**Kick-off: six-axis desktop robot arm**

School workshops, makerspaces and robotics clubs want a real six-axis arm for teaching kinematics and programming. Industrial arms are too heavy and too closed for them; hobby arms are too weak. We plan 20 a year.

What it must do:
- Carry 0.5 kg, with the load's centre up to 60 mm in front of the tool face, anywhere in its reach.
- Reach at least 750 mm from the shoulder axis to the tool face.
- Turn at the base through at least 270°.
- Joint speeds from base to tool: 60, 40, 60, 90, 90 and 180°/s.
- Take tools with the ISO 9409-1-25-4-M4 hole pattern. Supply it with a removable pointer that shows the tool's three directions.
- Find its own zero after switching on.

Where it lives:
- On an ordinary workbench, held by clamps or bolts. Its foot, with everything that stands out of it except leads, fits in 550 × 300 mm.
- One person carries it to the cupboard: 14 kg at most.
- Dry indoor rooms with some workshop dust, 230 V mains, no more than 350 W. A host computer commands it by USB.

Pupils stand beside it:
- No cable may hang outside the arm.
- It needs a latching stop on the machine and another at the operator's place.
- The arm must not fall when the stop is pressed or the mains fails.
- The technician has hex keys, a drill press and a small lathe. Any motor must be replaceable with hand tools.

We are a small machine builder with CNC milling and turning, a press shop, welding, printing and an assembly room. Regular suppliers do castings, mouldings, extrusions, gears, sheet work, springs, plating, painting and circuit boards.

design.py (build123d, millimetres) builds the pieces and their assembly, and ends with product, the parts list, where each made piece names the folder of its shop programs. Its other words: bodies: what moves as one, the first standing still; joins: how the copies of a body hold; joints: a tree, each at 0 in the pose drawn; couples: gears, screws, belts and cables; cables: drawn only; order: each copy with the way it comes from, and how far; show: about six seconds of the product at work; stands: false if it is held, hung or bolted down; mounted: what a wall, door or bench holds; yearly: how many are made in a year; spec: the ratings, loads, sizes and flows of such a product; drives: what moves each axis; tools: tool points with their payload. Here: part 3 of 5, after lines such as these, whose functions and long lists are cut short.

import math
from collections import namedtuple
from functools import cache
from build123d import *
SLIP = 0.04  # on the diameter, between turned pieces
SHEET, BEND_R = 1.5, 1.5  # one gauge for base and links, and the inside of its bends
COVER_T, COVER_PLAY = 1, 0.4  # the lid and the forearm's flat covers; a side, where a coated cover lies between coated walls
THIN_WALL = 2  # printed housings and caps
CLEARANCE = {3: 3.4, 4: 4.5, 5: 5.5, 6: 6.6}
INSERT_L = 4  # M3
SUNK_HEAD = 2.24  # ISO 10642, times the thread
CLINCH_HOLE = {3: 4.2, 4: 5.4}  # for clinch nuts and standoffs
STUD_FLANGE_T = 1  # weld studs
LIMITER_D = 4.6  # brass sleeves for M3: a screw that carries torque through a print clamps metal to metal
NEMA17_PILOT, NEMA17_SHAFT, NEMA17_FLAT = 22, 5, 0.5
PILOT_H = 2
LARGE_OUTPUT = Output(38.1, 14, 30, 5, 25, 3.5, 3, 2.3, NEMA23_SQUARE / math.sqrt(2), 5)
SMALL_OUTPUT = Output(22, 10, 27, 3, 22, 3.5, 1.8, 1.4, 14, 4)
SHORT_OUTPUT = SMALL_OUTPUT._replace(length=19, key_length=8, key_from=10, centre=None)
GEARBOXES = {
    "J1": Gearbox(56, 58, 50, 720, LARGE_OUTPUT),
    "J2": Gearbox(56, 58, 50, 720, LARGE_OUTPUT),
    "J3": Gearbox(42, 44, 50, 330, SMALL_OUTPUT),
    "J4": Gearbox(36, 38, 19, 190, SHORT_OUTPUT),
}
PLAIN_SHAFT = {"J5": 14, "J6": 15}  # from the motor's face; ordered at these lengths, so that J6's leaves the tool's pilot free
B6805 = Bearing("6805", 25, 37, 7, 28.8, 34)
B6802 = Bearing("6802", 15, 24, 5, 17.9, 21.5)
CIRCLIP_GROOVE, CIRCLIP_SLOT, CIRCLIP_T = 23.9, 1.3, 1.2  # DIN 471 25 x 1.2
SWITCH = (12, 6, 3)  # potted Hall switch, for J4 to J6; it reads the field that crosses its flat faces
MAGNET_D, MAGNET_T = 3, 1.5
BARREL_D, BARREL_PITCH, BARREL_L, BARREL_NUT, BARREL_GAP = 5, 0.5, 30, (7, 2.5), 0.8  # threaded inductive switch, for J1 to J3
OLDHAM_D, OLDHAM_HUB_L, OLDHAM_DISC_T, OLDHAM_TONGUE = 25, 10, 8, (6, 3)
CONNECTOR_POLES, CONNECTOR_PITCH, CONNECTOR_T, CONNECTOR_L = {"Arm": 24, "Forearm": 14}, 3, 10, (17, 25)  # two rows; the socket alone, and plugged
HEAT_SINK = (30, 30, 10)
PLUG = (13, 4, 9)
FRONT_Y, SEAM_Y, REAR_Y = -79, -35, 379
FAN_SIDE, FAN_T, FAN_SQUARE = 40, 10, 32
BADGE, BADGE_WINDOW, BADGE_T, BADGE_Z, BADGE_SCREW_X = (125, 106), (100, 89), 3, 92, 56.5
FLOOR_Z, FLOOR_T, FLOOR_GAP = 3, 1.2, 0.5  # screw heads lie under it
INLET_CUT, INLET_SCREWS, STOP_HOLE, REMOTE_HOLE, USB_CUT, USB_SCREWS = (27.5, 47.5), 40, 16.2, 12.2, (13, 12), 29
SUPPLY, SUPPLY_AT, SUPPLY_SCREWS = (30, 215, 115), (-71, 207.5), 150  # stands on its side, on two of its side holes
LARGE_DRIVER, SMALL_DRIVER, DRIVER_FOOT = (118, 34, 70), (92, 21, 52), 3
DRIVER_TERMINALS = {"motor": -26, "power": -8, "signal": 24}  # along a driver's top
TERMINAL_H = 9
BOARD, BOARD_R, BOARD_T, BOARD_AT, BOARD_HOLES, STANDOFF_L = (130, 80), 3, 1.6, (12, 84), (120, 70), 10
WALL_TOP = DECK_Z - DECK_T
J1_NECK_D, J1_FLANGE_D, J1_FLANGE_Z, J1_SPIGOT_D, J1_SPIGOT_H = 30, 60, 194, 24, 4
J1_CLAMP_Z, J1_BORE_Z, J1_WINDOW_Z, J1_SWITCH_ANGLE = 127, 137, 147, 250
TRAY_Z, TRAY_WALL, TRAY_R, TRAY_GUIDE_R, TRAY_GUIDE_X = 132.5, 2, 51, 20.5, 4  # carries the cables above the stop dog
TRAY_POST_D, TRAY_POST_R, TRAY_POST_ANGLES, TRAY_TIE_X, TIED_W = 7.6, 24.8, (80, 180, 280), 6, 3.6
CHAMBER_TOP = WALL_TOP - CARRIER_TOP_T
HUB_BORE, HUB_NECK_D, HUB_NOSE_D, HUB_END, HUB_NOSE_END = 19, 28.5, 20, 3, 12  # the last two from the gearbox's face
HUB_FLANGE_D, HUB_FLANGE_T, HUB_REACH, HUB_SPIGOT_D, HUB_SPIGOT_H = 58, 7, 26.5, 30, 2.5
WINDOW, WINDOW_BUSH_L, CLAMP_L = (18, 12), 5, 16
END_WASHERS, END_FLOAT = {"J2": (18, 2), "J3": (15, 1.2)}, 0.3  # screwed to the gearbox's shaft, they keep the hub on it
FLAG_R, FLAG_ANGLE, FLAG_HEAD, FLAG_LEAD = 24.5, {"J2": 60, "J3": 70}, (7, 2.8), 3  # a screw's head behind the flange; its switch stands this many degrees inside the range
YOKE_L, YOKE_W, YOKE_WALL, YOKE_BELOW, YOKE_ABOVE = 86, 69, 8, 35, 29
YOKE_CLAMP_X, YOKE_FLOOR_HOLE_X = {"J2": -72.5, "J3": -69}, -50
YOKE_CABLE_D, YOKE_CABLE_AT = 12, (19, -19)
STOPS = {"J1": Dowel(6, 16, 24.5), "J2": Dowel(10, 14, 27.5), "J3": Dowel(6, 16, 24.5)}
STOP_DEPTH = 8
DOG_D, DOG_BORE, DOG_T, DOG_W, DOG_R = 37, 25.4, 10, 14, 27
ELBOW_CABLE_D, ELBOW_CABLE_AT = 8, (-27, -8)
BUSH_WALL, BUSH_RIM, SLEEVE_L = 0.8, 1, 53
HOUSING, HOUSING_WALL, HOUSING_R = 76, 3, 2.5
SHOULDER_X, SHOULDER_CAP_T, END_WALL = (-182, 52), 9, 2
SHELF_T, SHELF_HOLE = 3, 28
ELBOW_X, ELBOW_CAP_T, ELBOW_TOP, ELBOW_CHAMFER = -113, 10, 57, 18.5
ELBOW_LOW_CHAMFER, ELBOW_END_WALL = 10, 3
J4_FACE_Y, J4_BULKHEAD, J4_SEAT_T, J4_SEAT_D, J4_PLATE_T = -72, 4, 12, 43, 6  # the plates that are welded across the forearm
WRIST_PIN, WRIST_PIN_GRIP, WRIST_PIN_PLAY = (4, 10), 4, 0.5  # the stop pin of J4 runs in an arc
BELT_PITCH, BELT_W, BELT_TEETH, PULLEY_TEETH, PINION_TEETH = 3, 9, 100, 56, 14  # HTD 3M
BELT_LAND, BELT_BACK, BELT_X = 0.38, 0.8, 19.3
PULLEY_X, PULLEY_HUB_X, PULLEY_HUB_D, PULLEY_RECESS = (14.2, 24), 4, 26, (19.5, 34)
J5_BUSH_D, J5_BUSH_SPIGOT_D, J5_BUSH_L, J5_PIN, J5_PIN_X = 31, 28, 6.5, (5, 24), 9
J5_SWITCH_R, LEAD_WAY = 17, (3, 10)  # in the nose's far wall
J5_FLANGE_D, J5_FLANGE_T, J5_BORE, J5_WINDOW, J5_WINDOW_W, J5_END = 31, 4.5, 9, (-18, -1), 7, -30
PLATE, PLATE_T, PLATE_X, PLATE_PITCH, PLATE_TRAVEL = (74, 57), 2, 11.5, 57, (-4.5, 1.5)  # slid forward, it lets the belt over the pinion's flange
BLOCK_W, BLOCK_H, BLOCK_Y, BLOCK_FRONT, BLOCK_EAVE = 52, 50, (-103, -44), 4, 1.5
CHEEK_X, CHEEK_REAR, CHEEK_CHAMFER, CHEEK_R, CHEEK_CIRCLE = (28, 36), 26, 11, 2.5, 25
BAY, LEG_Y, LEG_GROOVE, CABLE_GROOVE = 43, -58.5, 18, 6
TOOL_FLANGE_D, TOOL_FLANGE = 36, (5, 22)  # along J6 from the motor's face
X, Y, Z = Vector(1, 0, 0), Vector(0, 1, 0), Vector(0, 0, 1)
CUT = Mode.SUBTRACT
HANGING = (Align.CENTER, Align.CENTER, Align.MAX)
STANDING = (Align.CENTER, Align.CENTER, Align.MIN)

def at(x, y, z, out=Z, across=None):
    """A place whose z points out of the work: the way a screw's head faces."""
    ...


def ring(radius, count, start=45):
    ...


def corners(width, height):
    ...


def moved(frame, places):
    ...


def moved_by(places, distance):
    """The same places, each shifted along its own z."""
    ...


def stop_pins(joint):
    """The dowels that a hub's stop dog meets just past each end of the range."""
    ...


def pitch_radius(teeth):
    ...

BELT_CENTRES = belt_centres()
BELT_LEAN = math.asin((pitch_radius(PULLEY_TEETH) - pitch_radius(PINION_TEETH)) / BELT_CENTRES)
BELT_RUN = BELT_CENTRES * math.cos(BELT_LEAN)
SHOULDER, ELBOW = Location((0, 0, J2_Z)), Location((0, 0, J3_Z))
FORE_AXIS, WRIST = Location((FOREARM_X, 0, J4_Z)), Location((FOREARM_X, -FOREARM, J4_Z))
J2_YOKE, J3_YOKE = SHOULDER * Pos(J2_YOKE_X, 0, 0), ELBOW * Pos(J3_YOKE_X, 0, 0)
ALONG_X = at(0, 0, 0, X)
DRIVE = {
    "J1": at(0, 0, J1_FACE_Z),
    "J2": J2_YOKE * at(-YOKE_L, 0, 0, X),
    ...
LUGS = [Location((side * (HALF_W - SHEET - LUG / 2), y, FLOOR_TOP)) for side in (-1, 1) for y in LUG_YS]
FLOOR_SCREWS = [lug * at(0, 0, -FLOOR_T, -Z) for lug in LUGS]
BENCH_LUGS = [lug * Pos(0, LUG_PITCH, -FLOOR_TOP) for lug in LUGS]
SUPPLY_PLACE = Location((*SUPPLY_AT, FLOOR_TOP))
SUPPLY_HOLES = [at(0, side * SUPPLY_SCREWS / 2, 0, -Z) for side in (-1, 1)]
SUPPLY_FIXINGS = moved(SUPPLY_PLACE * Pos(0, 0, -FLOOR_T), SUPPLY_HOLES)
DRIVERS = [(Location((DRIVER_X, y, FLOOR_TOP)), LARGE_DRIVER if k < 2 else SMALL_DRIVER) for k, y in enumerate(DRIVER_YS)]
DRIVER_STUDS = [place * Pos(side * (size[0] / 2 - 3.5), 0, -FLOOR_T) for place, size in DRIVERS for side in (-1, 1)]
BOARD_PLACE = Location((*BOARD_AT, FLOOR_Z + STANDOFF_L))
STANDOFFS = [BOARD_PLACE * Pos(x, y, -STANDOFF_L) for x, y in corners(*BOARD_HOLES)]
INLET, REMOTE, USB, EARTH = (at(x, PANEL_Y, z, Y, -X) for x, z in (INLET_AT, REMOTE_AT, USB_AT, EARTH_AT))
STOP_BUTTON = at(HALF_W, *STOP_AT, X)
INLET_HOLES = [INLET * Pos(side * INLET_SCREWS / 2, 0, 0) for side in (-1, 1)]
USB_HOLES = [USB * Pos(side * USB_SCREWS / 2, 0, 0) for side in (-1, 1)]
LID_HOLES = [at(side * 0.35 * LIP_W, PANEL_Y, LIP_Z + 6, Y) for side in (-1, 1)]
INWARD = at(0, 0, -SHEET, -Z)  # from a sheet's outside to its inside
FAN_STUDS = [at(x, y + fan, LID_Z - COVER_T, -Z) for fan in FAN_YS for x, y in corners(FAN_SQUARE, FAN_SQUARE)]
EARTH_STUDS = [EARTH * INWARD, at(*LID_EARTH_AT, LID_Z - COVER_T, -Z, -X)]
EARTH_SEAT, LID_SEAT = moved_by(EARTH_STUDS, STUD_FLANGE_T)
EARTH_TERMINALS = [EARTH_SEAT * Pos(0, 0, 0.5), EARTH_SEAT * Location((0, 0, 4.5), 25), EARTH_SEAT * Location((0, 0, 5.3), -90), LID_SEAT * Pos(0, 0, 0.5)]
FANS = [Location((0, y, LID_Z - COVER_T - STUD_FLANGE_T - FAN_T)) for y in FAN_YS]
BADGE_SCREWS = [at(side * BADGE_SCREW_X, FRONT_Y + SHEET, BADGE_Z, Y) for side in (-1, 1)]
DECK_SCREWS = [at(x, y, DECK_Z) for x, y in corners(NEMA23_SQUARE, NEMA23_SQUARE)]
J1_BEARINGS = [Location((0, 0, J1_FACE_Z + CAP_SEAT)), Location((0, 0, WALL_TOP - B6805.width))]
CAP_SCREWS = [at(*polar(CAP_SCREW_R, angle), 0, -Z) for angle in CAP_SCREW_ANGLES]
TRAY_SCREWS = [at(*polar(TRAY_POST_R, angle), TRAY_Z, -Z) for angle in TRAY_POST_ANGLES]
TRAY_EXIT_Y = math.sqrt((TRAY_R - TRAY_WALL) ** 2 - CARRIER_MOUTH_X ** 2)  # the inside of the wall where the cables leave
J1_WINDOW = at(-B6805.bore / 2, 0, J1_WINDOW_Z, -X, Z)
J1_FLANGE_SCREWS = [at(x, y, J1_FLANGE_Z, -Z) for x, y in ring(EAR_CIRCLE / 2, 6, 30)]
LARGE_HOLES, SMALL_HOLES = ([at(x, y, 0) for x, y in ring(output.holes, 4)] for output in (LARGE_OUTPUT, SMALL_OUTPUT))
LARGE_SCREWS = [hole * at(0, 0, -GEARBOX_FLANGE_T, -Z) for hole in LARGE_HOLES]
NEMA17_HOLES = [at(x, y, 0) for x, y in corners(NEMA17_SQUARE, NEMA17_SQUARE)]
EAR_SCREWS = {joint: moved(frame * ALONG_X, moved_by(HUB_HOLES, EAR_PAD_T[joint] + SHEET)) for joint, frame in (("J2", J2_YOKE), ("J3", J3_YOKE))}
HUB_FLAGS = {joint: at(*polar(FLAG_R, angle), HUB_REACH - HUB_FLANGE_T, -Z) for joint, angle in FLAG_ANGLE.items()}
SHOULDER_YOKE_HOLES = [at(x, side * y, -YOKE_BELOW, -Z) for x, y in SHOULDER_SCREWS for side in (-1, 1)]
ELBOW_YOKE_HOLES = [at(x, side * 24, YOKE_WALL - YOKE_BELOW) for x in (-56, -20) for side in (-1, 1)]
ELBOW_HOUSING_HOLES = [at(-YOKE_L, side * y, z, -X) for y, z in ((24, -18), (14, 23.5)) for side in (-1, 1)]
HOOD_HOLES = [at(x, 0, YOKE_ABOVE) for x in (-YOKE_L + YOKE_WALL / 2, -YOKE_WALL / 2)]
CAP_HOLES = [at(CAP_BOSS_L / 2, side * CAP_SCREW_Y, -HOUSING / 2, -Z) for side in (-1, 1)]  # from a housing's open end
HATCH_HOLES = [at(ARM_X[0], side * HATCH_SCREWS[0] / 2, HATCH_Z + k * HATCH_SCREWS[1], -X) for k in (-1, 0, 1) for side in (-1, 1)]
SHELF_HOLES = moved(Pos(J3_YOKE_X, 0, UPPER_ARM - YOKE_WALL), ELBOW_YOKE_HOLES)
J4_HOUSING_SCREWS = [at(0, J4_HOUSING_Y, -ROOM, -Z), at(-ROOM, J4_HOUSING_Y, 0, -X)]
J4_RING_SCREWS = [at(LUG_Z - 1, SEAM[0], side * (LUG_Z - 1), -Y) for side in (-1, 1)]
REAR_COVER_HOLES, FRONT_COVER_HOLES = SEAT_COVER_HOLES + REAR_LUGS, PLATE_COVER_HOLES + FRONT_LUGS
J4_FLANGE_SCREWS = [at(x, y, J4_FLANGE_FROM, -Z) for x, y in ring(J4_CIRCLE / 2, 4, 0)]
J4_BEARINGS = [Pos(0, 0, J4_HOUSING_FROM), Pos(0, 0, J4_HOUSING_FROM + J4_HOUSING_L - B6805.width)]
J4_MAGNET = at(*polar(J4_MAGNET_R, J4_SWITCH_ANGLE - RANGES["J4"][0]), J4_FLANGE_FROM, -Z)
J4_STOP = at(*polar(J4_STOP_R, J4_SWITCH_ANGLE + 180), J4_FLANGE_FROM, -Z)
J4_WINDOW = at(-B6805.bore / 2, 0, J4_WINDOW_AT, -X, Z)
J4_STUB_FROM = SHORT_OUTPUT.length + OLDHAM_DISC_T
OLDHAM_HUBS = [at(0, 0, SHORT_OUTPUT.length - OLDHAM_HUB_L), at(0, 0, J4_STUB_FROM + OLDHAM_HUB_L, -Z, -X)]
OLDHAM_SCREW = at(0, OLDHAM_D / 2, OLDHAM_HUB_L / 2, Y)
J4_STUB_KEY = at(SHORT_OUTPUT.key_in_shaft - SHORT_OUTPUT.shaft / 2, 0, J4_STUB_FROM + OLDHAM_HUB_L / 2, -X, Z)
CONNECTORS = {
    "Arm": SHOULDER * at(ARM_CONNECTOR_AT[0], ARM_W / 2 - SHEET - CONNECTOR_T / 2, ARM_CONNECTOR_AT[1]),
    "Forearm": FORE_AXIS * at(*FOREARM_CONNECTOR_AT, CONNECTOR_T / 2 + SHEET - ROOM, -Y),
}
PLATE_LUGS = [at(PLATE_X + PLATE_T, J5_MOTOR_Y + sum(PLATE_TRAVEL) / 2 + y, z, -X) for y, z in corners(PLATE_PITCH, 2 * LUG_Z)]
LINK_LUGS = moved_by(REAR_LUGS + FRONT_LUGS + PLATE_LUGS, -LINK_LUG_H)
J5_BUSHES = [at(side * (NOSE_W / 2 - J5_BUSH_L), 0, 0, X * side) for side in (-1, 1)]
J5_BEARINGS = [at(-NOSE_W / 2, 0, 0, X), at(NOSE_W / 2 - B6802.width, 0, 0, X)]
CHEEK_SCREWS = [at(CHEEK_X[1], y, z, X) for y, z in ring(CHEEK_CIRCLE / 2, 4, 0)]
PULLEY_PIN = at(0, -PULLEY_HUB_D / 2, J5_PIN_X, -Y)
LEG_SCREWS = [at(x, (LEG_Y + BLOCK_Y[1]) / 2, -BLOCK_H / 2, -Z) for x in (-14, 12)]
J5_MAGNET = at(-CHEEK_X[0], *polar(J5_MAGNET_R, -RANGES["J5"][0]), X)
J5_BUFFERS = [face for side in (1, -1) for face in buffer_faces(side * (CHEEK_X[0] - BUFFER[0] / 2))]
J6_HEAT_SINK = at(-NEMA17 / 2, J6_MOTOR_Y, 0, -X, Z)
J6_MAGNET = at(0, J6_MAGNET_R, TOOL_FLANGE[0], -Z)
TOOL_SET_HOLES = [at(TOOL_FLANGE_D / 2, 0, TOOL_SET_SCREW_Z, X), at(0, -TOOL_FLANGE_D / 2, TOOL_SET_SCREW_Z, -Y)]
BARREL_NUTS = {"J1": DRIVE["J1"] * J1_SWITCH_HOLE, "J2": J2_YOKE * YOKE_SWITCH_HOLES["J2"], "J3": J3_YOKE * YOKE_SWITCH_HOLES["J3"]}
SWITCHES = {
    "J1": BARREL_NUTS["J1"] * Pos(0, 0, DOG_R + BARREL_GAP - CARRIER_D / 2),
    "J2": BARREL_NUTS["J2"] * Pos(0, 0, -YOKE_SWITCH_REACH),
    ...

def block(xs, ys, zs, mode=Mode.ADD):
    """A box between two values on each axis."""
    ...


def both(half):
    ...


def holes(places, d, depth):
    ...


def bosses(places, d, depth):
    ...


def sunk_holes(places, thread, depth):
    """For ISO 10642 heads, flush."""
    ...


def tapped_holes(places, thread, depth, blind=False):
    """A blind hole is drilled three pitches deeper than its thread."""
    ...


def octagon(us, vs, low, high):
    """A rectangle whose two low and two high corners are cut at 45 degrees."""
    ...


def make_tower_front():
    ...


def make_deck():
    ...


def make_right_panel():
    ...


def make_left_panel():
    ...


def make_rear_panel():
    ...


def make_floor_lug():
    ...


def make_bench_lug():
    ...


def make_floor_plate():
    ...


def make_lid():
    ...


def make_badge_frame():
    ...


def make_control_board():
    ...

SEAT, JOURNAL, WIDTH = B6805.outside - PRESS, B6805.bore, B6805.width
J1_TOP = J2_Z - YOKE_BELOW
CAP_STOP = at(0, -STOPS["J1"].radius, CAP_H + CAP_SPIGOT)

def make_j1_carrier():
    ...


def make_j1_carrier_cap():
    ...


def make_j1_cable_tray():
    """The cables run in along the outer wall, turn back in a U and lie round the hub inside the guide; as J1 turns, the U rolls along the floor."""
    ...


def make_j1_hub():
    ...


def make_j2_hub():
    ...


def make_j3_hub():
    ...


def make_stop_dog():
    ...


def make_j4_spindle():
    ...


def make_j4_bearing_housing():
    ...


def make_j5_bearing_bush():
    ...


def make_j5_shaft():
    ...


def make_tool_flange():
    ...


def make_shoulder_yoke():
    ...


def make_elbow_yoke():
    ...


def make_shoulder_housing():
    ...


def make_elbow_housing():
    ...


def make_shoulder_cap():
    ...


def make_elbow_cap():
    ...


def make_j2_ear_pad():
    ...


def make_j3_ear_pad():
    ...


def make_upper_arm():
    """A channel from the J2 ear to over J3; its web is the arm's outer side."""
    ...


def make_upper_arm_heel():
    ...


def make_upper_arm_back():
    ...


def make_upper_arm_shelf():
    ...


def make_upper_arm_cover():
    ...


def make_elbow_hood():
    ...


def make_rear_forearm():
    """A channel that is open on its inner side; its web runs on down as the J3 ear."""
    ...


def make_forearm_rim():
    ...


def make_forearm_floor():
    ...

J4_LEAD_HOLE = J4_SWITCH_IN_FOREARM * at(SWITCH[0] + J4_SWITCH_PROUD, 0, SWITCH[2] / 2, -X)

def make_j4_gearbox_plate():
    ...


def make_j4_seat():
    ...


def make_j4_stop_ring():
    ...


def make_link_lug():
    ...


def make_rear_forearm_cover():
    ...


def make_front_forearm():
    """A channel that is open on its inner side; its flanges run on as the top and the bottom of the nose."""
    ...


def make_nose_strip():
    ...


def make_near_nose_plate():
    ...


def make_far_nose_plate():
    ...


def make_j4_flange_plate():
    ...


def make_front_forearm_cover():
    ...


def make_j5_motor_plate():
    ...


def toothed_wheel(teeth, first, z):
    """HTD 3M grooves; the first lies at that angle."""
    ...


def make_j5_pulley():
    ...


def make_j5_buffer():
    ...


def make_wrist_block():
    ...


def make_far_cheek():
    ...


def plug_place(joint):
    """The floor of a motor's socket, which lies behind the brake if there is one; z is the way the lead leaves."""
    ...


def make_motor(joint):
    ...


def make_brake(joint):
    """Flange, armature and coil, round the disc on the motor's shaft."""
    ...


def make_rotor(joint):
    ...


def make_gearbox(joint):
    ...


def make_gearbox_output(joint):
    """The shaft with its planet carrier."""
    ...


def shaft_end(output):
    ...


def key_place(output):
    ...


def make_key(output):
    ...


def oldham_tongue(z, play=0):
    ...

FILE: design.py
@cache
def make_oldham_hub():
    with BuildPart() as hub:
        Cylinder(OLDHAM_D / 2, OLDHAM_HUB_L, align=STANDING)
        extrude(oldham_tongue(OLDHAM_HUB_L), OLDHAM_TONGUE[1])
        holes([at(0, 0, 0, -Z)], SHORT_OUTPUT.shaft, OLDHAM_HUB_L + OLDHAM_TONGUE[1])
        block((0, SHORT_OUTPUT.shaft / 2 + SHORT_OUTPUT.key_in_hub), both(SHORT_OUTPUT.key / 2), (0, OLDHAM_HUB_L), CUT)
        tapped_holes([OLDHAM_SCREW], 4, OLDHAM_D / 2)
    return hub.part


def make_oldham_disc():
    with BuildPart() as disc:
        bosses([at(0, 0, J4_STUB_FROM - 0.1)], OLDHAM_D, OLDHAM_DISC_T - 0.2)
        for hub in OLDHAM_HUBS:
            extrude(hub * oldham_tongue(OLDHAM_HUB_L, 0.02), OLDHAM_TONGUE[1] + 0.1, mode=CUT)
    return disc.part


def make_heat_sink():
    width, length, height = HEAT_SINK
    with BuildPart() as sink:
        Box(width, length, 2, align=STANDING)
        with GridLocations(0, (length - 1) / 6, 1, 7):
            Box(width, 1, height, align=STANDING)
    return sink.part


@cache
def make_plug():
    with BuildPart() as plug:  # four poles for the motor, two for a brake
        Box(*PLUG, align=STANDING)
        with Locations((PLUG[0] / 2, 0, 0)):  # its key
            Box(1.5, 1.4, PLUG[2], align=STANDING)
    return plug.part


@cache
def make_bearing_ring(bearing, inner):
    """z = 0 to its width; the seals and balls are drawn with the outer ring."""
    bore, outside = (bearing.bore, bearing.inner_ring) if inner else (bearing.inner_ring + 0.5, bearing.outside)
    with BuildPart() as race:
        Cylinder(outside / 2, bearing.width, align=STANDING)
        Cylinder(bore / 2, bearing.width, align=STANDING, mode=CUT)
        chamfer(race.edges().filter_by(GeomType.CIRCLE).group_by(SortBy.RADIUS)[0 if inner else -1], 0.3)
    return race.part


@cache
def make_circlip():
    inner = CIRCLIP_GROOVE / 2
    with BuildPart() as clip:
        with BuildSketch():
            with Locations((0, 0.6)):
                Circle(inner + 2.4)
            with Locations((0, -inner - 1)):
                RectangleRounded(12, 6, 1.5)
            Circle(inner, mode=CUT)
            Rectangle(4.2, 2 * inner, align=(Align.CENTER, Align.MAX), mode=CUT)
            with Locations((-4, -inner - 1.8), (4, -inner - 1.8)):
                Circle(1, mode=CUT)
        extrude(amount=CIRCLIP_T)
    return clip.part


PINION_SPAN = (PILOT_H + 0.3, PLAIN_SHAFT["J5"] - 0.7)


def make_pinion():
    start, end = PINION_SPAN
    along = (0.5 * BELT_PITCH - BELT_RUN) % BELT_PITCH
    first = 90 - math.degrees(BELT_LEAN + along / pitch_radius(PINION_TEETH))
    with BuildPart() as pinion:
        extrude(toothed_wheel(PINION_TEETH, first, start), end - start)
        bosses([at(0, 0, start + 0.8), at(0, 0, end)], 16, 0.8)
        with BuildSketch():
            Circle(NEMA17_SHAFT / 2 - 0.02)
            with Locations((NEMA17_SHAFT - NEMA17_FLAT, 0)):
                Rectangle(NEMA17_SHAFT, NEMA17_SHAFT, mode=CUT)
        extrude(amount=end, mode=CUT)
    return pinion.part


def belt_point(along, out):
    """The point that far along the belt's pitch line, clockwise from the top of the pulley, and that far outside it."""
    large, small = pitch_radius(PULLEY_TEETH), pitch_radius(PINION_TEETH)
    top, wrap = math.pi / 2 - BELT_LEAN, small * (math.pi - 2 * BELT_LEAN)
    if along < BELT_RUN:
        centre, radius, angle, run = 0, large, top, along
    elif along < BELT_RUN + wrap:
        centre, radius, angle, run = BELT_CENTRES, small, top - (along - BELT_RUN) / small, 0
    elif along < 2 * BELT_RUN + wrap:
        centre, radius, angle, run = BELT_CENTRES, small, -top, along - BELT_RUN - wrap
    else:
        centre, radius, angle, run = 0, large, -top - (along - 2 * BELT_RUN - wrap) / large, 0
    return centre + (radius + out) * math.cos(angle) + run * math.sin(angle), (radius + out) * math.sin(angle) - run * math.cos(angle)


def make_belt():
    tooth = [(-1.05, 0), (-0.5, 1.05), (0.5, 1.05), (1.05, 0)]
    large, small = pitch_radius(PULLEY_TEETH) + BELT_BACK, pitch_radius(PINION_TEETH) + BELT_BACK
    (x1, y1), (x2, y2) = belt_point(0, BELT_BACK), belt_point(BELT_RUN, BELT_BACK)
    with BuildPart() as belt:
        with BuildSketch():
            with BuildLine():
                Line((x1, y1), (x2, y2))
                ThreePointArc((x2, y2), (BELT_CENTRES + small, 0), (x2, -y2))
                Line((x2, -y2), (x1, -y1))
                ThreePointArc((x1, -y1), (-large, 0), (x1, y1))
            make_face()
            Polygon(*[belt_point((k + 0.5) * BELT_PITCH + u, -BELT_LAND - depth) for k in range(BELT_TEETH) for u, depth in tooth], align=None, mode=CUT)
        extrude(amount=BELT_W / 2, both=True)
    return belt.part


# ================================================================ bought: electrics
@cache
def make_home_switch():
    with BuildPart() as switch:
        Box(*SWITCH, align=(Align.MIN, Align.CENTER, Align.MIN))
        chamfer(switch.edges().filter_by(Axis.Z).group_by(Axis.X)[0], 1)
    return switch.part


@cache
def make_magnet():
    with BuildPart() as magnet:
        Cylinder(MAGNET_D / 2, MAGNET_T, align=STANDING)
    return magnet.part


@cache
def make_barrel_switch():
    with BuildPart() as switch:
        Cylinder(BARREL_D / 2, BARREL_L, align=STANDING)
        chamfer(switch.edges().group_by(Axis.Z)[0], 0.3)
    return switch.part


def connector_width(name):
    """Of the plug."""
    return CONNECTOR_PITCH * CONNECTOR_POLES[name] / 2 + 1


def connector_nose(name, play=0):
    """The plug's section, with its key."""
    with BuildSketch(Plane.XY.offset(CONNECTOR_L[0] / 2)) as nose:
        Rectangle(connector_width(name) + play, CONNECTOR_T - 3 + play)
        with Locations((0, 1.5 - CONNECTOR_T / 2)):
            Rectangle(4 + play, 1.6 + play)
    return nose.sketch


def make_connector_socket(name):
    with BuildPart() as socket:
        Box(connector_width(name) + 3, CONNECTOR_T, CONNECTOR_L[0], align=STANDING)
        extrude(connector_nose(name, 0.1), CONNECTOR_L[0], mode=CUT)
    return socket.part


def make_connector_plug(name):
    with BuildPart() as plug:
        extrude(connector_nose(name), CONNECTOR_L[1] - CONNECTOR_L[0] / 2)
    return plug.part


SUPPLY_TERMINALS = [(4.5, SUPPLY[1] / 2 - 9, 14 + 9.5 * k) for k in range(9)]  # L, N, earth, three minus, three plus


def make_power_supply():
    thick, length, height = SUPPLY
    with BuildPart() as supply:
        Box(*SUPPLY, align=STANDING)
        block((2, thick / 2), (length / 2 - 17, length / 2), (0, height), CUT)
        with Locations(*[(x, y, z + step) for x, y, z in SUPPLY_TERMINALS for step in (-4.75, 4.75)]):
            Box(10, 15, 1.5)
        bosses([at(*terminal, X) for terminal in SUPPLY_TERMINALS], 6.5, 2.5)
        with BuildSketch(at(thick / 2, 0, height / 2, X)):  # louvres and the fan's grille
            with Locations((35, 0)), GridLocations(0, 9, 1, 10):
                Rectangle(80, 4)
            with Locations((-65, 0)):
                for radius in (30, 22, 14):
                    Circle(radius)
                    Circle(radius - 4, mode=CUT)
        extrude(amount=-1, mode=CUT)
        tapped_holes(SUPPLY_HOLES, 4, 6)
    return supply.part


@cache
def make_driver(size):
    length, thick, height = size
    with BuildPart() as driver:
        Box(length, thick, DRIVER_FOOT, align=STANDING)
        Box(length - 18, thick, height, align=STANDING)
        with Locations((0, thick / 2, height / 2 + 2)), Locations(*[(0, 0, 8 * k) for k in range(-2, 3)]):  # between the fins
            Box(length, thick / 2, 5, mode=CUT)
        holes([at(side * (length / 2 - 3.5), 0, DRIVER_FOOT) for side in (-1, 1)], CLEARANCE[3], DRIVER_FOOT)
    return driver.part


@cache
def make_driver_terminals():
    """The plug-in terminal strip along a driver's top: four motor poles, two for the supply, six for signals."""
    with BuildPart() as strip:
        Box(72, 9, TERMINAL_H, align=STANDING)
        for name, poles, pitch in (("motor", 4, 5), ("power", 2, 5), ("signal", 6, 3.8)):
            holes([at(DRIVER_TERMINALS[name] + pitch * (k - (poles - 1) / 2), 0, TERMINAL_H) for k in range(poles)], 2.8, 4)
    return strip.part


@cache
def make_fan_frame():
    with BuildPart() as frame:  # it blows toward -z
        with BuildSketch():
            RectangleRounded(FAN_SIDE, FAN_SIDE, 3)
            Circle(18.7, mode=CUT)
            with GridLocations(FAN_SQUARE, FAN_SQUARE, 2, 2):
                Circle(1.75, mode=CUT)
        extrude(amount=FAN_T)
        with BuildSketch():
            Circle(10.5)
            with PolarLocations(14.5, 4):
                Rectangle(10, 3)
        extrude(amount=2)
    return frame.part


@cache
def make_fan_rotor():
    with BuildPart() as rotor:
        with PolarLocations(13.5, 7), Locations(Location((0, 0, 6), (35, 0, 0))):
            Box(12, 10, 0.8)
        Cylinder(18.1, FAN_T, align=STANDING, mode=Mode.INTERSECT)
        bosses([at(0, 0, FAN_T - 0.5)], 21, FAN_T - 2.5)
    return rotor.part


def make_mains_inlet():
    """IEC 60320 C14 with fuse drawer; z = 0 is the panel's outside."""
    with BuildPart() as inlet:  # it comes with its links from pins to fuse and switch, and its tabs take insulated receptacles
        with BuildSketch():
            RectangleRounded(31, 51.5, 2)
            SlotCenterToCenter(INLET_SCREWS, 10)
        extrude(amount=3)
        with BuildSketch():
            RectangleRounded(INLET_CUT[0] - 0.4, INLET_CUT[1] - 0.4, 2)
        extrude(amount=-24)
        with BuildSketch(Plane.XY.offset(3)):
            Polygon(*octagon(both(12.3), (-21.8, -5.2), 0, 5), align=None)
        extrude(amount=-16.5, mode=CUT)
        with Locations((-7, -15.5, -6), (7, -15.5, -6), (0, -11.5, -6)):
            Box(2, 4, 15)
        with Locations((-7, 14, -28), (7, 14, -28), (0, -11.5, -28)):
            Box(0.8, 4.8, 8)
        block(both(12), (-3.5, 4), (2.2, 3), CUT)
        block(both(9.6), (7.5, 20.5), (-2, 3), CUT)
        sunk_holes([at(side * INLET_SCREWS / 2, 0, 3) for side in (-1, 1)], 3, 3)
    return inlet.part


def make_mains_rocker():
    with BuildPart() as rocker:
        with BuildSketch(Plane.XZ.offset(-14)):
            Polygon((-9, -2), (9, -2), (9, 3.5), (0, 3.8), (-9, 6.5), align=None)
        extrude(amount=6.3, both=True)
    return rocker.part


def make_stop_button_body():
    with BuildPart() as body:
        bosses([at(0, 0, 5)], 20, 5)
        bosses([at(0, 0, 0)], 16, 28)
        with Locations(*[(x, y, -31) for x, y in corners(8, 6)]):
            Box(0.6, 2.8, 6)
    return body.part


def make_stop_button_head():
    with BuildPart() as head:
        bosses([at(0, 0, 27)], 30, 14)
        fillet(head.edges().group_by(Axis.Z)[-1], 7)
        bosses([at(0, 0, 13)], 13, 8)
    return head.part


@cache
def make_panel_nut(thread, across, height):
    with BuildPart() as nut:
        with BuildSketch():
            RegularPolygon(across / 2, 6, major_radius=False)
            Circle(thread / 2, mode=CUT)
        extrude(amount=height)
    return nut.part


def make_remote_socket():
    """GX12; z = 0 is the panel's outside."""
    with BuildPart() as socket:
        bosses([at(0, 0, 7.5)], 12, 16)
        bosses([at(0, 0, -SHEET)], 15, 2)
        holes([at(0, 0, 7.5)], 9.6, 8.7)
        bosses([at(x, y, -8.5) for x, y in ring(2.7, 4)], 1.6, 3.5)
    return socket.part


def make_remote_plug():
    with BuildPart() as plug:
        bosses([at(0, 0, 33)], 13, 19)
        chamfer(plug.edges().group_by(Axis.Z)[-1], 2)
        bosses([at(0, 0, 14)], 15, 11.5)
        holes([at(0, 0, 7.5)], 12, 5)
        bosses([at(0, 0, 7.5)], 9.3, 8.5)
    return plug.part


def make_usb_socket():
    """USB-B on a lead; z = 0 is the panel's inside."""
    with BuildPart() as socket:
        with BuildSketch():
            SlotCenterToCenter(USB_SCREWS, 9)
        extrude(amount=7)
        block(both(9), both(7.5), (0, 22))
        block(both(6), both(5.5), (-SHEET, 0))
        block(both(4.3), both(3.9), (-SHEET, 7), CUT)
        tapped_holes([at(side * USB_SCREWS / 2, 0, 0, -Z) for side in (-1, 1)], 3, 7)
    return socket.part


@cache
def make_cable_bush(hole, length=YOKE_WALL):
    with BuildPart() as bush:
        Cylinder(hole / 2 + BUSH_WALL, BUSH_RIM, align=STANDING)
        Cylinder(hole / 2, length, align=HANGING)
        holes([at(0, 0, BUSH_RIM)], hole - 2 * BUSH_WALL, length + BUSH_RIM)
        fillet(bush.edges().filter_by(GeomType.CIRCLE).group_by(SortBy.RADIUS)[0], 0.6)
    return bush.part


@cache
def make_window_bush():
    with BuildPart() as bush:
        for grow, height, mode in ((BUSH_WALL, BUSH_RIM, Mode.ADD), (0, -WINDOW_BUSH_L, Mode.ADD), (-BUSH_WALL, WINDOW_BUSH_L, CUT)):
            with BuildSketch():
                SlotOverall(*[size + 2 * grow for size in WINDOW])
            extrude(amount=height, both=mode == CUT, mode=mode)
    return bush.part


def make_cable_tie():
    """Round the tray's tongue and the cables that lie against it."""
    width, height = TIED_W + TRAY_WALL, CHAMBER_TOP - TRAY_Z
    with BuildPart() as tie:
        with BuildSketch(Plane.YZ):
            RectangleRounded(width + 2, height + 2, 1)
            Rectangle(width, height, mode=CUT)
        extrude(amount=1.25, both=True)
        with Locations((0, width / 2 + 2.5, 0)):
            Box(4.6, 3.6, 4.6)
    return tie.part


def make_cable_sleeve(hole, length):
    with BuildPart() as sleeve:
        Cylinder(hole / 2 - SLIP, length, align=HANGING)
        Cylinder(hole / 2 - 0.5, length, align=HANGING, mode=CUT)
    return sleeve.part


def make_ring_terminal():
    with BuildPart() as terminal:
        Cylinder(4, 0.8, align=STANDING)
        block((0, 8), both(2), (0, 0.8))
        bosses([at(17, 0, 1.7, X)], 3.3, 10)
        holes([at(0, 0, 0.8)], 4.3, 0.8)
    return terminal.part


# ================================================================ bought: fasteners
def hex_socket(top, across, depth):
    with BuildSketch(Plane.XY.offset(top - depth)) as socket:
        RegularPolygon(across / 2, 6, major_radius=False)
    return socket.sketch


@cache
def make_cap_screw(thread, length):
    head, key = {3: (5.5, 2.5), 4: (7, 3), 5: (8.5, 4)}[thread]
    with BuildPart() as screw:
        Cylinder(head / 2, thread, align=STANDING)
        chamfer(screw.edges().group_by(Axis.Z)[-1], 0.08 * thread)
        Cylinder(thread / 2, length, align=HANGING)
        extrude(hex_socket(thread, key, thread / 2), thread, mode=CUT)
    return screw.part


@cache
def make_button_screw(thread, length):
    head, height, key = {3: (5.7, 1.65, 2), 4: (7.6, 2.2, 2.5)}[thread]
    with BuildPart() as screw:
        with BuildSketch(Plane.XZ):
            with BuildLine():
                Polyline((0.42 * thread, height), (0, height), (0, -length), (thread / 2, -length), (thread / 2, 0), (head / 2, 0), (head / 2, 0.3))
                RadiusArc((head / 2, 0.3), (0.42 * thread, height), -thread)
            make_face()
        revolve()
        extrude(hex_socket(height, key, 0.7 * height), height, mode=CUT)
    return screw.part


@cache
def make_sunk_screw(thread, length):
    head = SUNK_HEAD * thread / 2
    with BuildPart() as screw:
        Cone(thread / 2, head, head - thread / 2, align=HANGING)
        Cylinder(thread / 2, length, align=HANGING)
        extrude(hex_socket(0, (thread + 1) / 2, 0.4 * thread), thread, mode=CUT)
    return screw.part


@cache
def make_set_screw(thread, length):
    with BuildPart() as screw:
        Cylinder(thread / 2, length, align=HANGING)
        chamfer(screw.edges().group_by(Axis.Z)[0], 0.12 * thread)
        extrude(hex_socket(0, thread / 2, 0.6 * thread), thread, mode=CUT)
    return screw.part


@cache
def make_hex_screw(thread, length):
    with BuildPart() as screw:
        with BuildSketch():
            RegularPolygon(FLAG_HEAD[0] / 2, 6, major_radius=False)
        extrude(amount=FLAG_HEAD[1])
        Cylinder(thread / 2, length, align=HANGING)
    return screw.part


def make_nut(thread):
    return make_panel_nut(thread, *{3: (5.5, 2.4), 4: (7, 3.2)}[thread])


def make_end_washer(joint):
    d, thickness = END_WASHERS[joint]
    with BuildPart() as washer:
        Cylinder(d / 2, thickness, align=STANDING)
        Cylinder(CLEARANCE[GEARBOXES[joint].output.centre] / 2, thickness, align=STANDING, mode=CUT)
    return washer.part


@cache
def make_insert(thread):
    with BuildPart() as insert:
        Cylinder((thread + 1) / 2, INSERT_L, align=HANGING)
        Cylinder(thread / 2, INSERT_L, align=HANGING, mode=CUT)
    return insert.part


@cache
def make_limiter(length):
    with BuildPart() as sleeve:
        Cylinder(LIMITER_D / 2, length, align=HANGING)
        Cylinder(CLEARANCE[3] / 2, length, align=HANGING, mode=CUT)
    return sleeve.part


def make_pull_dowel():
    d, length = J5_PIN
    with BuildPart() as pin:
        Cylinder(d / 2, length, align=HANGING)
        chamfer(pin.edges().group_by(Axis.Z)[0], 0.1 * d)
        tapped_holes([at(0, 0, 0)], 3, 6)
    return pin.part


@cache
def make_pin(d, length):
    """A dowel, or a clinch stud."""
    with BuildPart() as pin:
        Cylinder(d / 2, length, align=STANDING)
        chamfer(pin.edges().group_by(Axis.Z)[-1], 0.1 * d)
    return pin.part


@cache
def make_clinch_nut(thread):
    d, height = {3: (6.3, 1.5), 4: (7.9, 2)}[thread]
    with BuildPart() as nut:
        Cylinder(d / 2, height, align=STANDING)
        Cylinder(CLINCH_HOLE[thread] / 2, 0.9, align=HANGING)
        Cylinder(thread / 2, 2 * height, mode=CUT)
    return nut.part


@cache
def make_standoff():
    with BuildPart() as standoff:
        Cylinder(CLINCH_HOLE[3] / 2, STANDOFF_L, align=STANDING)
        Cylinder(1.5, STANDOFF_L, align=STANDING, mode=CUT)
    return standoff.part


@cache
def make_weld_stud(thread, length):
    with BuildPart() as stud:
        Cylinder(thread / 2 + 0.75, STUD_FLANGE_T, align=STANDING)
        Cylinder(thread / 2, length, align=STANDING)
    return stud.part


@cache
def make_serrated_washer():
    with BuildPart() as washer:  # drawn flat and without its teeth
        Cylinder(4, 0.5, align=STANDING)
        Cylinder(2.15, 0.5, align=STANDING, mode=CUT)
    return washer.part


def clamp_screw(z, output, length=CLAMP_L):
    """Its tip bears on the gearbox's shaft."""
    return at(0, output.shaft / 2 - 0.01 + length, z, Y)


J2_HUB, J3_HUB, J5_HUB = J2_YOKE * ALONG_X, J3_YOKE * ALONG_X, WRIST * ALONG_X
SUNK_MAGNET = Pos(0, 0, -MAGNET_T)
END_SEATS = {joint: DRIVE[joint] * shaft_end(GEARBOXES[joint].output) for joint in END_WASHERS}
J4_GEARBOX_SCREWS = moved(DRIVE["J4"], moved_by(SMALL_HOLES, J4_BULKHEAD))
CHEEK_SLEEVE_L = CHEEK_X[1] - CHEEK_X[0] - J5_FLANGE_T

if __name__ == "__main__":
    assembly = Compound(children=[
        # base shell
        Location((0, 0, WALL_TOP)) * make_deck(),  # Deck-1
        Location() * make_tower_front(),  # Tower front-1
        Location() * make_right_panel(),  # Right panel-1
        Location() * make_left_panel(),  # Left panel-1
        Location() * make_rear_panel(),  # Rear panel-1
        *[place * make_floor_lug() for place in LUGS],  # Floor lug
        *[place * make_bench_lug() for place in BENCH_LUGS],  # Bench lug
        at(0, FRONT_Y, BADGE_Z, -Y) * make_badge_frame(),  # Badge frame-1
        *[place * make_button_screw(3, 4) for place in BADGE_SCREWS],  # Badge screw
        Location() * make_lid(),  # Lid-1
        *[place * make_button_screw(3, 8) for place in moved_by(LID_HOLES, COVER_T)],  # Lid screw
        *[place * make_weld_stud(3, 16) for place in FAN_STUDS],  # Fan stud
        *[place * make_fan_frame() for place in FANS],  # Fan frame
        *[place * make_fan_rotor() for place in FANS],  # Fan rotor
        *[place * make_nut(3) for place in moved_by(FAN_STUDS, STUD_FLANGE_T + FAN_T)],  # Fan nut
        # rear panel
        *[place * INWARD * make_clinch_nut(3) for place in INLET_HOLES + LID_HOLES],  # Clinch nut
        INLET * make_mains_inlet(),  # Mains inlet-1
        INLET * make_mains_rocker(),  # Mains switch rocker-1
        *[place * make_sunk_screw(3, 8) for place in moved_by(INLET_HOLES, 3)],  # Inlet screw
        STOP_BUTTON * make_stop_button_body(),  # Emergency stop body-1
        STOP_BUTTON * make_stop_button_head(),  # Emergency stop head-1
        STOP_BUTTON * INWARD * make_panel_nut(16, 20, 4),  # Emergency stop nut-1
        REMOTE * make_remote_socket(),  # Remote stop socket-1
        REMOTE * make_panel_nut(12, 14, 2),  # Remote stop nut-1
        REMOTE * make_remote_plug(),  # Remote stop plug-1
        USB * INWARD * make_usb_socket(),  # USB socket-1
        *[place * make_button_screw(3, 8) for place in USB_HOLES],  # USB screw
        *[place * make_weld_stud(4, 12) for place in EARTH_STUDS],  # Earth stud
        *[place * make_serrated_washer() for place in (EARTH_SEAT, LID_SEAT)],  # Earth washer
        *[place * make_ring_terminal() for place in EARTH_TERMINALS],  # Earth terminal
        *[place * make_nut(4) for place in moved_by(EARTH_TERMINALS[:1] + EARTH_TERMINALS[2:], 0.8)],  # Earth nut
        # floor and electronics
        Location() * make_floor_plate(),  # Floor plate-1
        *[place * make_button_screw(4, 8) for place in FLOOR_SCREWS],  # Floor screw
        SUPPLY_PLACE * make_power_supply(),  # Power supply-1
        *[place * make_button_screw(4, 5) for place in SUPPLY_FIXINGS],  # Supply screw
        *[place * make_driver(size) for place, size in DRIVERS[:2]],  # Large stepper driver
        *[place * make_driver(size) for place, size in DRIVERS[2:]],  # Small stepper driver
        *[place * Pos(0, 0, size[2]) * make_driver_terminals() for place, size in DRIVERS[:2]],  # Large driver terminals
        *[place * Pos(0, 0, size[2]) * make_driver_terminals() for place, size in DRIVERS[2:]],  # Small driver terminals
        *[place * make_pin(3, 10) for place in DRIVER_STUDS],  # Driver stud
        *[place * make_nut(3) for place in moved_by(DRIVER_STUDS, FLOOR_T + DRIVER_FOOT)],  # Driver nut
        *[place * make_standoff() for place in STANDOFFS],  # Board standoff
        BOARD_PLACE * make_control_board(),  # Control board-1
        *[place * make_button_screw(3, 6) for place in moved_by(STANDOFFS, STANDOFF_L + BOARD_T)],  # Board screw
        # J1
        DRIVE["J1"] * make_j1_carrier(),  # J1 carrier-1
        DRIVE["J1"] * make_j1_carrier_cap(),  # J1 carrier cap-1
        *[place * make_cap_screw(4, 25) for place in moved(DRIVE["J1"], CAP_SCREWS)],  # J1 cap screw
        *[place * make_sunk_screw(4, 12) for place in DECK_SCREWS],  # Deck screw
        *[place * make_bearing_ring(B6805, False) for place in J1_BEARINGS],  # J1 bearing outer ring
        *[place * make_bearing_ring(B6805, True) for place in J1_BEARINGS],  # J1 bearing inner ring
        DRIVE["J1"] * CAP_STOP * Pos(0, 0, -STOP_DEPTH) * make_pin(*STOPS["J1"][:2]),  # J1 stop pin-1
        Location() * make_j1_cable_tray(),  # J1 cable tray-1
        *[place * make_sunk_screw(3, 35) for place in TRAY_SCREWS],  # J1 tray screw
        Location((TRAY_TIE_X, TRAY_EXIT_Y + (TRAY_WALL - TIED_W) / 2, (TRAY_Z + CHAMBER_TOP) / 2)) * make_cable_tie(),  # J1 cable tie-1
        J1_WINDOW * make_window_bush(),  # J1 cable bush-1
        Location((0, 0, J1_CLAMP_Z - DOG_T / 2)) * make_stop_dog(),  # Stop dog-1
        Location() * make_j1_hub(),  # J1 hub-1
        Location((0, 0, J1_TOP + J1_SPIGOT_H)) * make_cable_sleeve(HUB_BORE, SLEEVE_L),  # J1 cable sleeve-1
        J1_BEARINGS[0] * Pos(0, 0, -CIRCLIP_T) * make_circlip(),  # J1 circlip-1
        clamp_screw(J1_CLAMP_Z, LARGE_OUTPUT) * make_set_screw(5, CLAMP_L),  # J1 clamp screw-1
        *[place * make_cap_screw(5, 20) for place in J1_FLANGE_SCREWS],  # J1 flange screw
        DRIVE["J1"] * make_motor("J1"),  # J1 motor-1
        DRIVE["J1"] * make_rotor("J1"),  # J1 motor rotor-1
        DRIVE["J1"] * make_gearbox("J1"),  # J1 gearbox-1
        DRIVE["J1"] * make_gearbox_output("J1"),  # J1 gearbox output-1
        DRIVE["J1"] * key_place(LARGE_OUTPUT) * make_key(LARGE_OUTPUT),  # J1 key-1
        *[place * make_cap_screw(5, 14) for place in moved(DRIVE["J1"], LARGE_SCREWS)],  # J1 gearbox screw
        DRIVE["J1"] * plug_place("J1") * make_plug(),  # J1 motor plug-1
        SWITCHES["J1"] * make_barrel_switch(),  # J1 home switch-1
        BARREL_NUTS["J1"] * make_panel_nut(BARREL_D, *BARREL_NUT),  # J1 home switch nut-1
        # shoulder and J2
        J2_YOKE * make_shoulder_yoke(),  # Shoulder yoke-1
        SHOULDER * make_shoulder_housing(),  # Shoulder housing-1
        *[place * make_sunk_screw(4, 10) for place in moved_by(moved(J2_YOKE, SHOULDER_YOKE_HOLES), HOUSING_WALL)],  # Shoulder housing screw
        SHOULDER * Pos(SHOULDER_X[0], 0, 0) * make_shoulder_cap(),  # Shoulder cap-1
        *[place * make_insert(3) for place in moved(SHOULDER * Pos(SHOULDER_X[0], 0, THIN_WALL), CAP_HOLES)],  # Shoulder cap insert
        *[place * make_button_screw(3, 6) for place in moved(SHOULDER * Pos(SHOULDER_X[0], 0, 0), CAP_HOLES)],  # Shoulder cap screw
        J2_HUB * Pos(0, 0, -WIDTH) * make_bearing_ring(B6805, False),  # J2 bearing outer ring-1
        J2_HUB * Pos(0, 0, -WIDTH) * make_bearing_ring(B6805, True),  # J2 bearing inner ring-1
        *[place * make_pin(*STOPS["J2"][:2]) for place in moved(J2_YOKE, stop_pins("J2"))],  # J2 stop pin
        J2_YOKE * at(-YOKE_WALL, *YOKE_CABLE_AT, -X) * make_cable_bush(YOKE_CABLE_D),  # J2 cable bush-1
        J2_HUB * make_j2_hub(),  # J2 hub-1
        J2_HUB * Pos(0, 0, YOKE_CLAMP_X["J2"] - DOG_T / 2) * make_stop_dog(),  # Stop dog-2

        J2_HUB * clamp_screw(YOKE_CLAMP_X["J2"], LARGE_OUTPUT) * make_set_screw(5, CLAMP_L),  # J2 clamp screw-1
        END_SEATS["J2"] * make_end_washer("J2"),  # J2 end washer-1
        END_SEATS["J2"] * Pos(0, 0, END_WASHERS["J2"][1]) * make_cap_screw(5, 12),  # J2 end screw-1
        DRIVE["J2"] * make_motor("J2"),  # J2 motor-1
        DRIVE["J2"] * make_rotor("J2"),  # J2 motor rotor-1
        DRIVE["J2"] * make_brake("J2"),  # J2 brake-1
        DRIVE["J2"] * make_gearbox("J2"),  # J2 gearbox-1
        DRIVE["J2"] * make_gearbox_output("J2"),  # J2 gearbox output-1
        DRIVE["J2"] * key_place(LARGE_OUTPUT) * make_key(LARGE_OUTPUT),  # J2 key-1
        *[place * make_cap_screw(5, 14) for place in moved(DRIVE["J2"], LARGE_SCREWS)],  # J2 gearbox screw
        DRIVE["J2"] * plug_place("J2") * make_plug(),  # J2 motor plug-1
        SWITCHES["J2"] * make_barrel_switch(),  # J2 home switch-1
        BARREL_NUTS["J2"] * make_panel_nut(BARREL_D, *BARREL_NUT),  # J2 home switch nut-1
        J2_HUB * HUB_FLAGS["J2"] * make_hex_screw(4, 6),  # J2 home flag screw-1
        # upper arm and J3
        SHOULDER * make_upper_arm(),  # Upper arm-1
        SHOULDER * make_upper_arm_heel(),  # Upper arm heel-1
        SHOULDER * make_upper_arm_back(),  # Upper arm back-1
        SHOULDER * make_upper_arm_shelf(),  # Upper arm shelf-1
        J2_HUB * Pos(0, 0, HUB_REACH) * make_j2_ear_pad(),  # J2 ear pad-1
        *[place * make_cap_screw(5, 14) for place in EAR_SCREWS["J2"]],  # J2 ear screw
        CONNECTORS["Arm"] * make_connector_socket("Arm"),  # Arm connector socket-1
        CONNECTORS["Arm"] * make_connector_plug("Arm"),  # Arm connector plug-1
        SHOULDER * make_upper_arm_cover(),  # Upper arm cover-1
        *[place * INWARD * make_clinch_nut(3) for place in moved(SHOULDER, HATCH_HOLES)],  # Upper arm cover nut
        *[place * make_button_screw(3, 6) for place in moved(SHOULDER, moved_by(HATCH_HOLES, SHEET))],  # Upper arm cover screw
        J3_YOKE * make_elbow_yoke(),  # Elbow yoke-1
        *[place * at(0, 0, -SHELF_T, -Z) * make_clinch_nut(4) for place in moved(SHOULDER, SHELF_HOLES)],  # Elbow yoke nut
        *[place * make_cap_screw(4, 14) for place in moved(J3_YOKE, ELBOW_YOKE_HOLES)],  # Elbow yoke screw
        ELBOW * make_elbow_hood(),  # Elbow hood-1
        *[place * make_button_screw(3, 6) for place in moved(J3_YOKE, moved_by(HOOD_HOLES, SHEET))],  # Elbow hood screw
        ELBOW * make_elbow_housing(),  # Elbow housing-1
        *[place * make_cap_screw(4, 10) for place in moved(J3_YOKE, moved_by(ELBOW_HOUSING_HOLES, ELBOW_END_WALL))],  # Elbow housing screw
        ELBOW * Pos(ELBOW_X, 0, 0) * make_elbow_cap(),  # Elbow cap-1
        *[place * make_insert(3) for place in moved(ELBOW * Pos(ELBOW_X, 0, THIN_WALL), CAP_HOLES)],  # Elbow cap insert
        *[place * make_button_screw(3, 6) for place in moved(ELBOW * Pos(ELBOW_X, 0, 0), CAP_HOLES)],  # Elbow cap screw
        J3_HUB * Pos(0, 0, -WIDTH) * make_bearing_ring(B6805, False),  # J3 bearing outer ring-1
        J3_HUB * Pos(0, 0, -WIDTH) * make_bearing_ring(B6805, True),  # J3 bearing inner ring-1
        *[place * make_pin(*STOPS["J3"][:2]) for place in moved(J3_YOKE, stop_pins("J3"))],  # J3 stop pin
        J3_YOKE * at(-YOKE_WALL, *YOKE_CABLE_AT, -X) * make_cable_bush(YOKE_CABLE_D),  # J3 cable bush-1
        J3_YOKE * at(YOKE_WALL - YOKE_L, *ELBOW_CABLE_AT, X) * make_cable_bush(ELBOW_CABLE_D),  # J3 motor cable bush-1
        J3_HUB * make_j3_hub(),  # J3 hub-1
        J3_HUB * Pos(0, 0, YOKE_CLAMP_X["J3"] - DOG_T / 2) * make_stop_dog(),  # Stop dog-3
        J3_HUB * clamp_screw(YOKE_CLAMP_X["J3"], SMALL_OUTPUT) * make_set_screw(5, CLAMP_L),  # J3 clamp screw-1
        END_SEATS["J3"] * make_end_washer("J3"),  # J3 end washer-1
        END_SEATS["J3"] * Pos(0, 0, END_WASHERS["J3"][1]) * make_cap_screw(4, 10),  # J3 end screw-1
        DRIVE["J3"] * make_motor("J3"),  # J3 motor-1
        DRIVE["J3"] * make_rotor("J3"),  # J3 motor rotor-1
        DRIVE["J3"] * make_brake("J3"),  # J3 brake-1
        DRIVE["J3"] * make_gearbox("J3"),  # J3 gearbox-1
        DRIVE["J3"] * make_gearbox_output("J3"),  # J3 gearbox output-1
        DRIVE["J3"] * key_place(SMALL_OUTPUT) * make_key(SMALL_OUTPUT),  # J3 key-1
        *[place * make_cap_screw(3, 12) for place in moved(DRIVE["J3"], moved_by(SMALL_HOLES, YOKE_WALL))],  # J3 gearbox screw
        DRIVE["J3"] * plug_place("J3") * make_plug(),  # J3 motor plug-1
        SWITCHES["J3"] * make_barrel_switch(),  # J3 home switch-1
        BARREL_NUTS["J3"] * make_panel_nut(BARREL_D, *BARREL_NUT),  # J3 home switch nut-1
        J3_HUB * HUB_FLAGS["J3"] * make_hex_screw(4, 6),  # J3 home flag screw-1
        # rear forearm and J4
        FORE_AXIS * make_rear_forearm(),  # Rear forearm-1
        FORE_AXIS * make_forearm_rim(),  # Forearm rim-1
        FORE_AXIS * make_forearm_floor(),  # Forearm floor-1
        FORE_AXIS * make_j4_gearbox_plate(),  # J4 gearbox plate-1
        FORE_AXIS * make_j4_seat(),  # J4 seat-1
        *[place * make_link_lug() for place in moved(FORE_AXIS, LINK_LUGS)],  # Link lug
        J3_HUB * Pos(0, 0, HUB_REACH) * make_j3_ear_pad(),  # J3 ear pad-1
        *[place * make_cap_screw(5, 12) for place in EAR_SCREWS["J3"]],  # J3 ear screw
        CONNECTORS["Forearm"] * make_connector_socket("Forearm"),  # Forearm connector socket-1
        CONNECTORS["Forearm"] * make_connector_plug("Forearm"),  # Forearm connector plug-1
        FORE_AXIS * make_rear_forearm_cover(),  # Rear forearm cover-1
        *[place * make_button_screw(3, 6) for place in moved(FORE_AXIS, moved_by(REAR_COVER_HOLES, COVER_T))],  # Rear cover screw
        FORE_AXIS * J4_LEAD_HOLE * make_cable_sleeve(LEAD_WAY[0], J4_SEAT_T),  # J4 lead sleeve-1
        FORE_AXIS * make_j4_stop_ring(),  # J4 stop ring-1
        *[place * make_sunk_screw(3, 20) for place in moved(FORE_AXIS, J4_RING_SCREWS)],  # J4 stop ring screw
        DRIVE["J4"] * J4_BEARINGS[0] * make_j4_bearing_housing(),  # J4 bearing housing-1
        *[place * make_sunk_screw(4, 16) for place in moved(FORE_AXIS, J4_HOUSING_SCREWS)],  # J4 housing screw
        *[place * make_bearing_ring(B6805, False) for place in moved(DRIVE["J4"], J4_BEARINGS)],  # J4 bearing outer ring
        *[place * make_bearing_ring(B6805, True) for place in moved(DRIVE["J4"], J4_BEARINGS)],  # J4 bearing inner ring
        DRIVE["J4"] * make_j4_spindle(),  # J4 spindle-1
        DRIVE["J4"] * J4_BEARINGS[0] * Pos(0, 0, -CIRCLIP_T) * make_circlip(),  # J4 circlip-1
        DRIVE["J4"] * J4_WINDOW * make_window_bush(),  # J4 cable bush-1
        DRIVE["J4"] * J4_STOP * Pos(0, 0, -WRIST_PIN_GRIP) * make_pin(*WRIST_PIN),  # J4 stop pin-1
        DRIVE["J4"] * J4_STUB_KEY * make_key(SHORT_OUTPUT),  # J4 spindle key-1
        *[place * make_oldham_hub() for place in moved(DRIVE["J4"], OLDHAM_HUBS)],  # J4 coupling hub
        DRIVE["J4"] * make_oldham_disc(),  # J4 coupling disc-1
        *[DRIVE["J4"] * place * clamp_screw(OLDHAM_HUB_L / 2, SHORT_OUTPUT, 6) * make_set_screw(4, 6) for place in OLDHAM_HUBS],  # J4 clamp screw
        DRIVE["J4"] * make_motor("J4"),  # J4 motor-1
        DRIVE["J4"] * make_rotor("J4"),  # J4 motor rotor-1
        DRIVE["J4"] * make_gearbox("J4"),  # J4 gearbox-1
        DRIVE["J4"] * make_gearbox_output("J4"),  # J4 gearbox output-1
        DRIVE["J4"] * key_place(SHORT_OUTPUT) * make_key(SHORT_OUTPUT),  # J4 key-1
        *[place * make_cap_screw(3, 8) for place in J4_GEARBOX_SCREWS],  # J4 gearbox screw
        DRIVE["J4"] * plug_place("J4") * make_plug(),  # J4 motor plug-1
        SWITCHES["J4"] * make_home_switch(),  # J4 home switch-1
        DRIVE["J4"] * J4_MAGNET * SUNK_MAGNET * make_magnet(),  # J4 home magnet-1
        # front forearm and J5
        FORE_AXIS * make_front_forearm(),  # Front forearm-1
        FORE_AXIS * make_near_nose_plate(),  # Near nose plate-1
        FORE_AXIS * make_far_nose_plate(),  # Far nose plate-1
        FORE_AXIS * make_nose_strip(),  # Nose strip-1
        *[place * make_j5_bearing_bush() for place in moved(WRIST, J5_BUSHES)],  # J5 bearing bush
        FORE_AXIS * make_j4_flange_plate(),  # J4 flange plate-1
        *[place * make_sunk_screw(4, 10) for place in moved(DRIVE["J4"], J4_FLANGE_SCREWS)],  # J4 flange screw
        FORE_AXIS * make_front_forearm_cover(),  # Front forearm cover-1
        *[place * make_button_screw(3, 6) for place in moved(FORE_AXIS, moved_by(FRONT_COVER_HOLES, COVER_T))],  # Front cover screw
        DRIVE["J5"] * make_j5_motor_plate(),  # J5 motor plate-1
        *[place * make_button_screw(3, 8) for place in moved(FORE_AXIS, moved_by(PLATE_LUGS, PLATE_T))],  # J5 plate screw
        DRIVE["J5"] * make_motor("J5"),  # J5 motor-1
        DRIVE["J5"] * make_rotor("J5"),  # J5 motor rotor-1
        *[place * make_button_screw(3, 6) for place in moved(DRIVE["J5"], moved_by(NEMA17_HOLES, PLATE_T))],  # J5 motor screw
        DRIVE["J5"] * plug_place("J5") * make_plug(),  # J5 motor plug-1
        DRIVE["J5"] * make_pinion(),  # J5 pinion-1
        J5_HUB * Pos(0, 0, BELT_X) * make_belt(),  # J5 belt-1
        J5_HUB * make_j5_pulley(),  # J5 pulley-1
        J5_HUB * PULLEY_PIN * Pos(0, 0, (J5_PIN[1] - PULLEY_HUB_D) / 2) * make_pull_dowel(),  # J5 pulley pin-1
        J5_HUB * make_j5_shaft(),  # J5 shaft-1
        *[place * make_bearing_ring(B6802, False) for place in moved(WRIST, J5_BEARINGS)],  # J5 bearing outer ring
        *[place * make_bearing_ring(B6802, True) for place in moved(WRIST, J5_BEARINGS)],  # J5 bearing inner ring
        SWITCHES["J5"] * make_home_switch(),  # J5 home switch-1
        WRIST * J5_MAGNET * SUNK_MAGNET * make_magnet(),  # J5 home magnet-1
        *[place * make_j5_buffer() for place in moved(WRIST, J5_BUFFERS)],  # J5 buffer
        # wrist, J6 and pointer
        WRIST * make_wrist_block(),  # Wrist block-1
        *[place * make_limiter(CHEEK_SLEEVE_L) for place in moved(WRIST, CHEEK_SCREWS)],  # Cheek sleeve
        *[place * make_cap_screw(3, 8) for place in moved(WRIST, CHEEK_SCREWS)],  # Cheek screw
        WRIST * make_far_cheek(),  # Far cheek-1
        *[place * make_insert(3) for place in moved(WRIST, moved_by(LEG_SCREWS, (BAY - BLOCK_H) / 2))],  # Far cheek insert
        *[place * make_sunk_screw(3, 8) for place in moved(WRIST, LEG_SCREWS)],  # Far cheek screw
        DRIVE["J6"] * make_motor("J6"),  # J6 motor-1
        DRIVE["J6"] * make_rotor("J6"),  # J6 motor rotor-1
        *[place * make_sunk_screw(3, 8) for place in moved(DRIVE["J6"], moved_by(NEMA17_HOLES, BLOCK_FRONT))],  # J6 motor screw
        DRIVE["J6"] * plug_place("J6") * make_plug(),  # J6 motor plug-1
        WRIST * J6_HEAT_SINK * make_heat_sink(),  # J6 heat sink-1
        SWITCHES["J6"] * make_home_switch(),  # J6 home switch-1
        DRIVE["J6"] * J6_MAGNET * SUNK_MAGNET * make_magnet(),  # J6 home magnet-1
        DRIVE["J6"] * make_tool_flange(),  # Tool flange-1
        *[DRIVE["J6"] * hole * Pos(0, 0, seat + 12 - TOOL_FLANGE_D / 2) * make_set_screw(4, 12) for hole, seat in zip(TOOL_SET_HOLES, (NEMA17_SHAFT / 2 - NEMA17_FLAT, NEMA17_SHAFT / 2 - 0.01))],  # Tool flange set screw
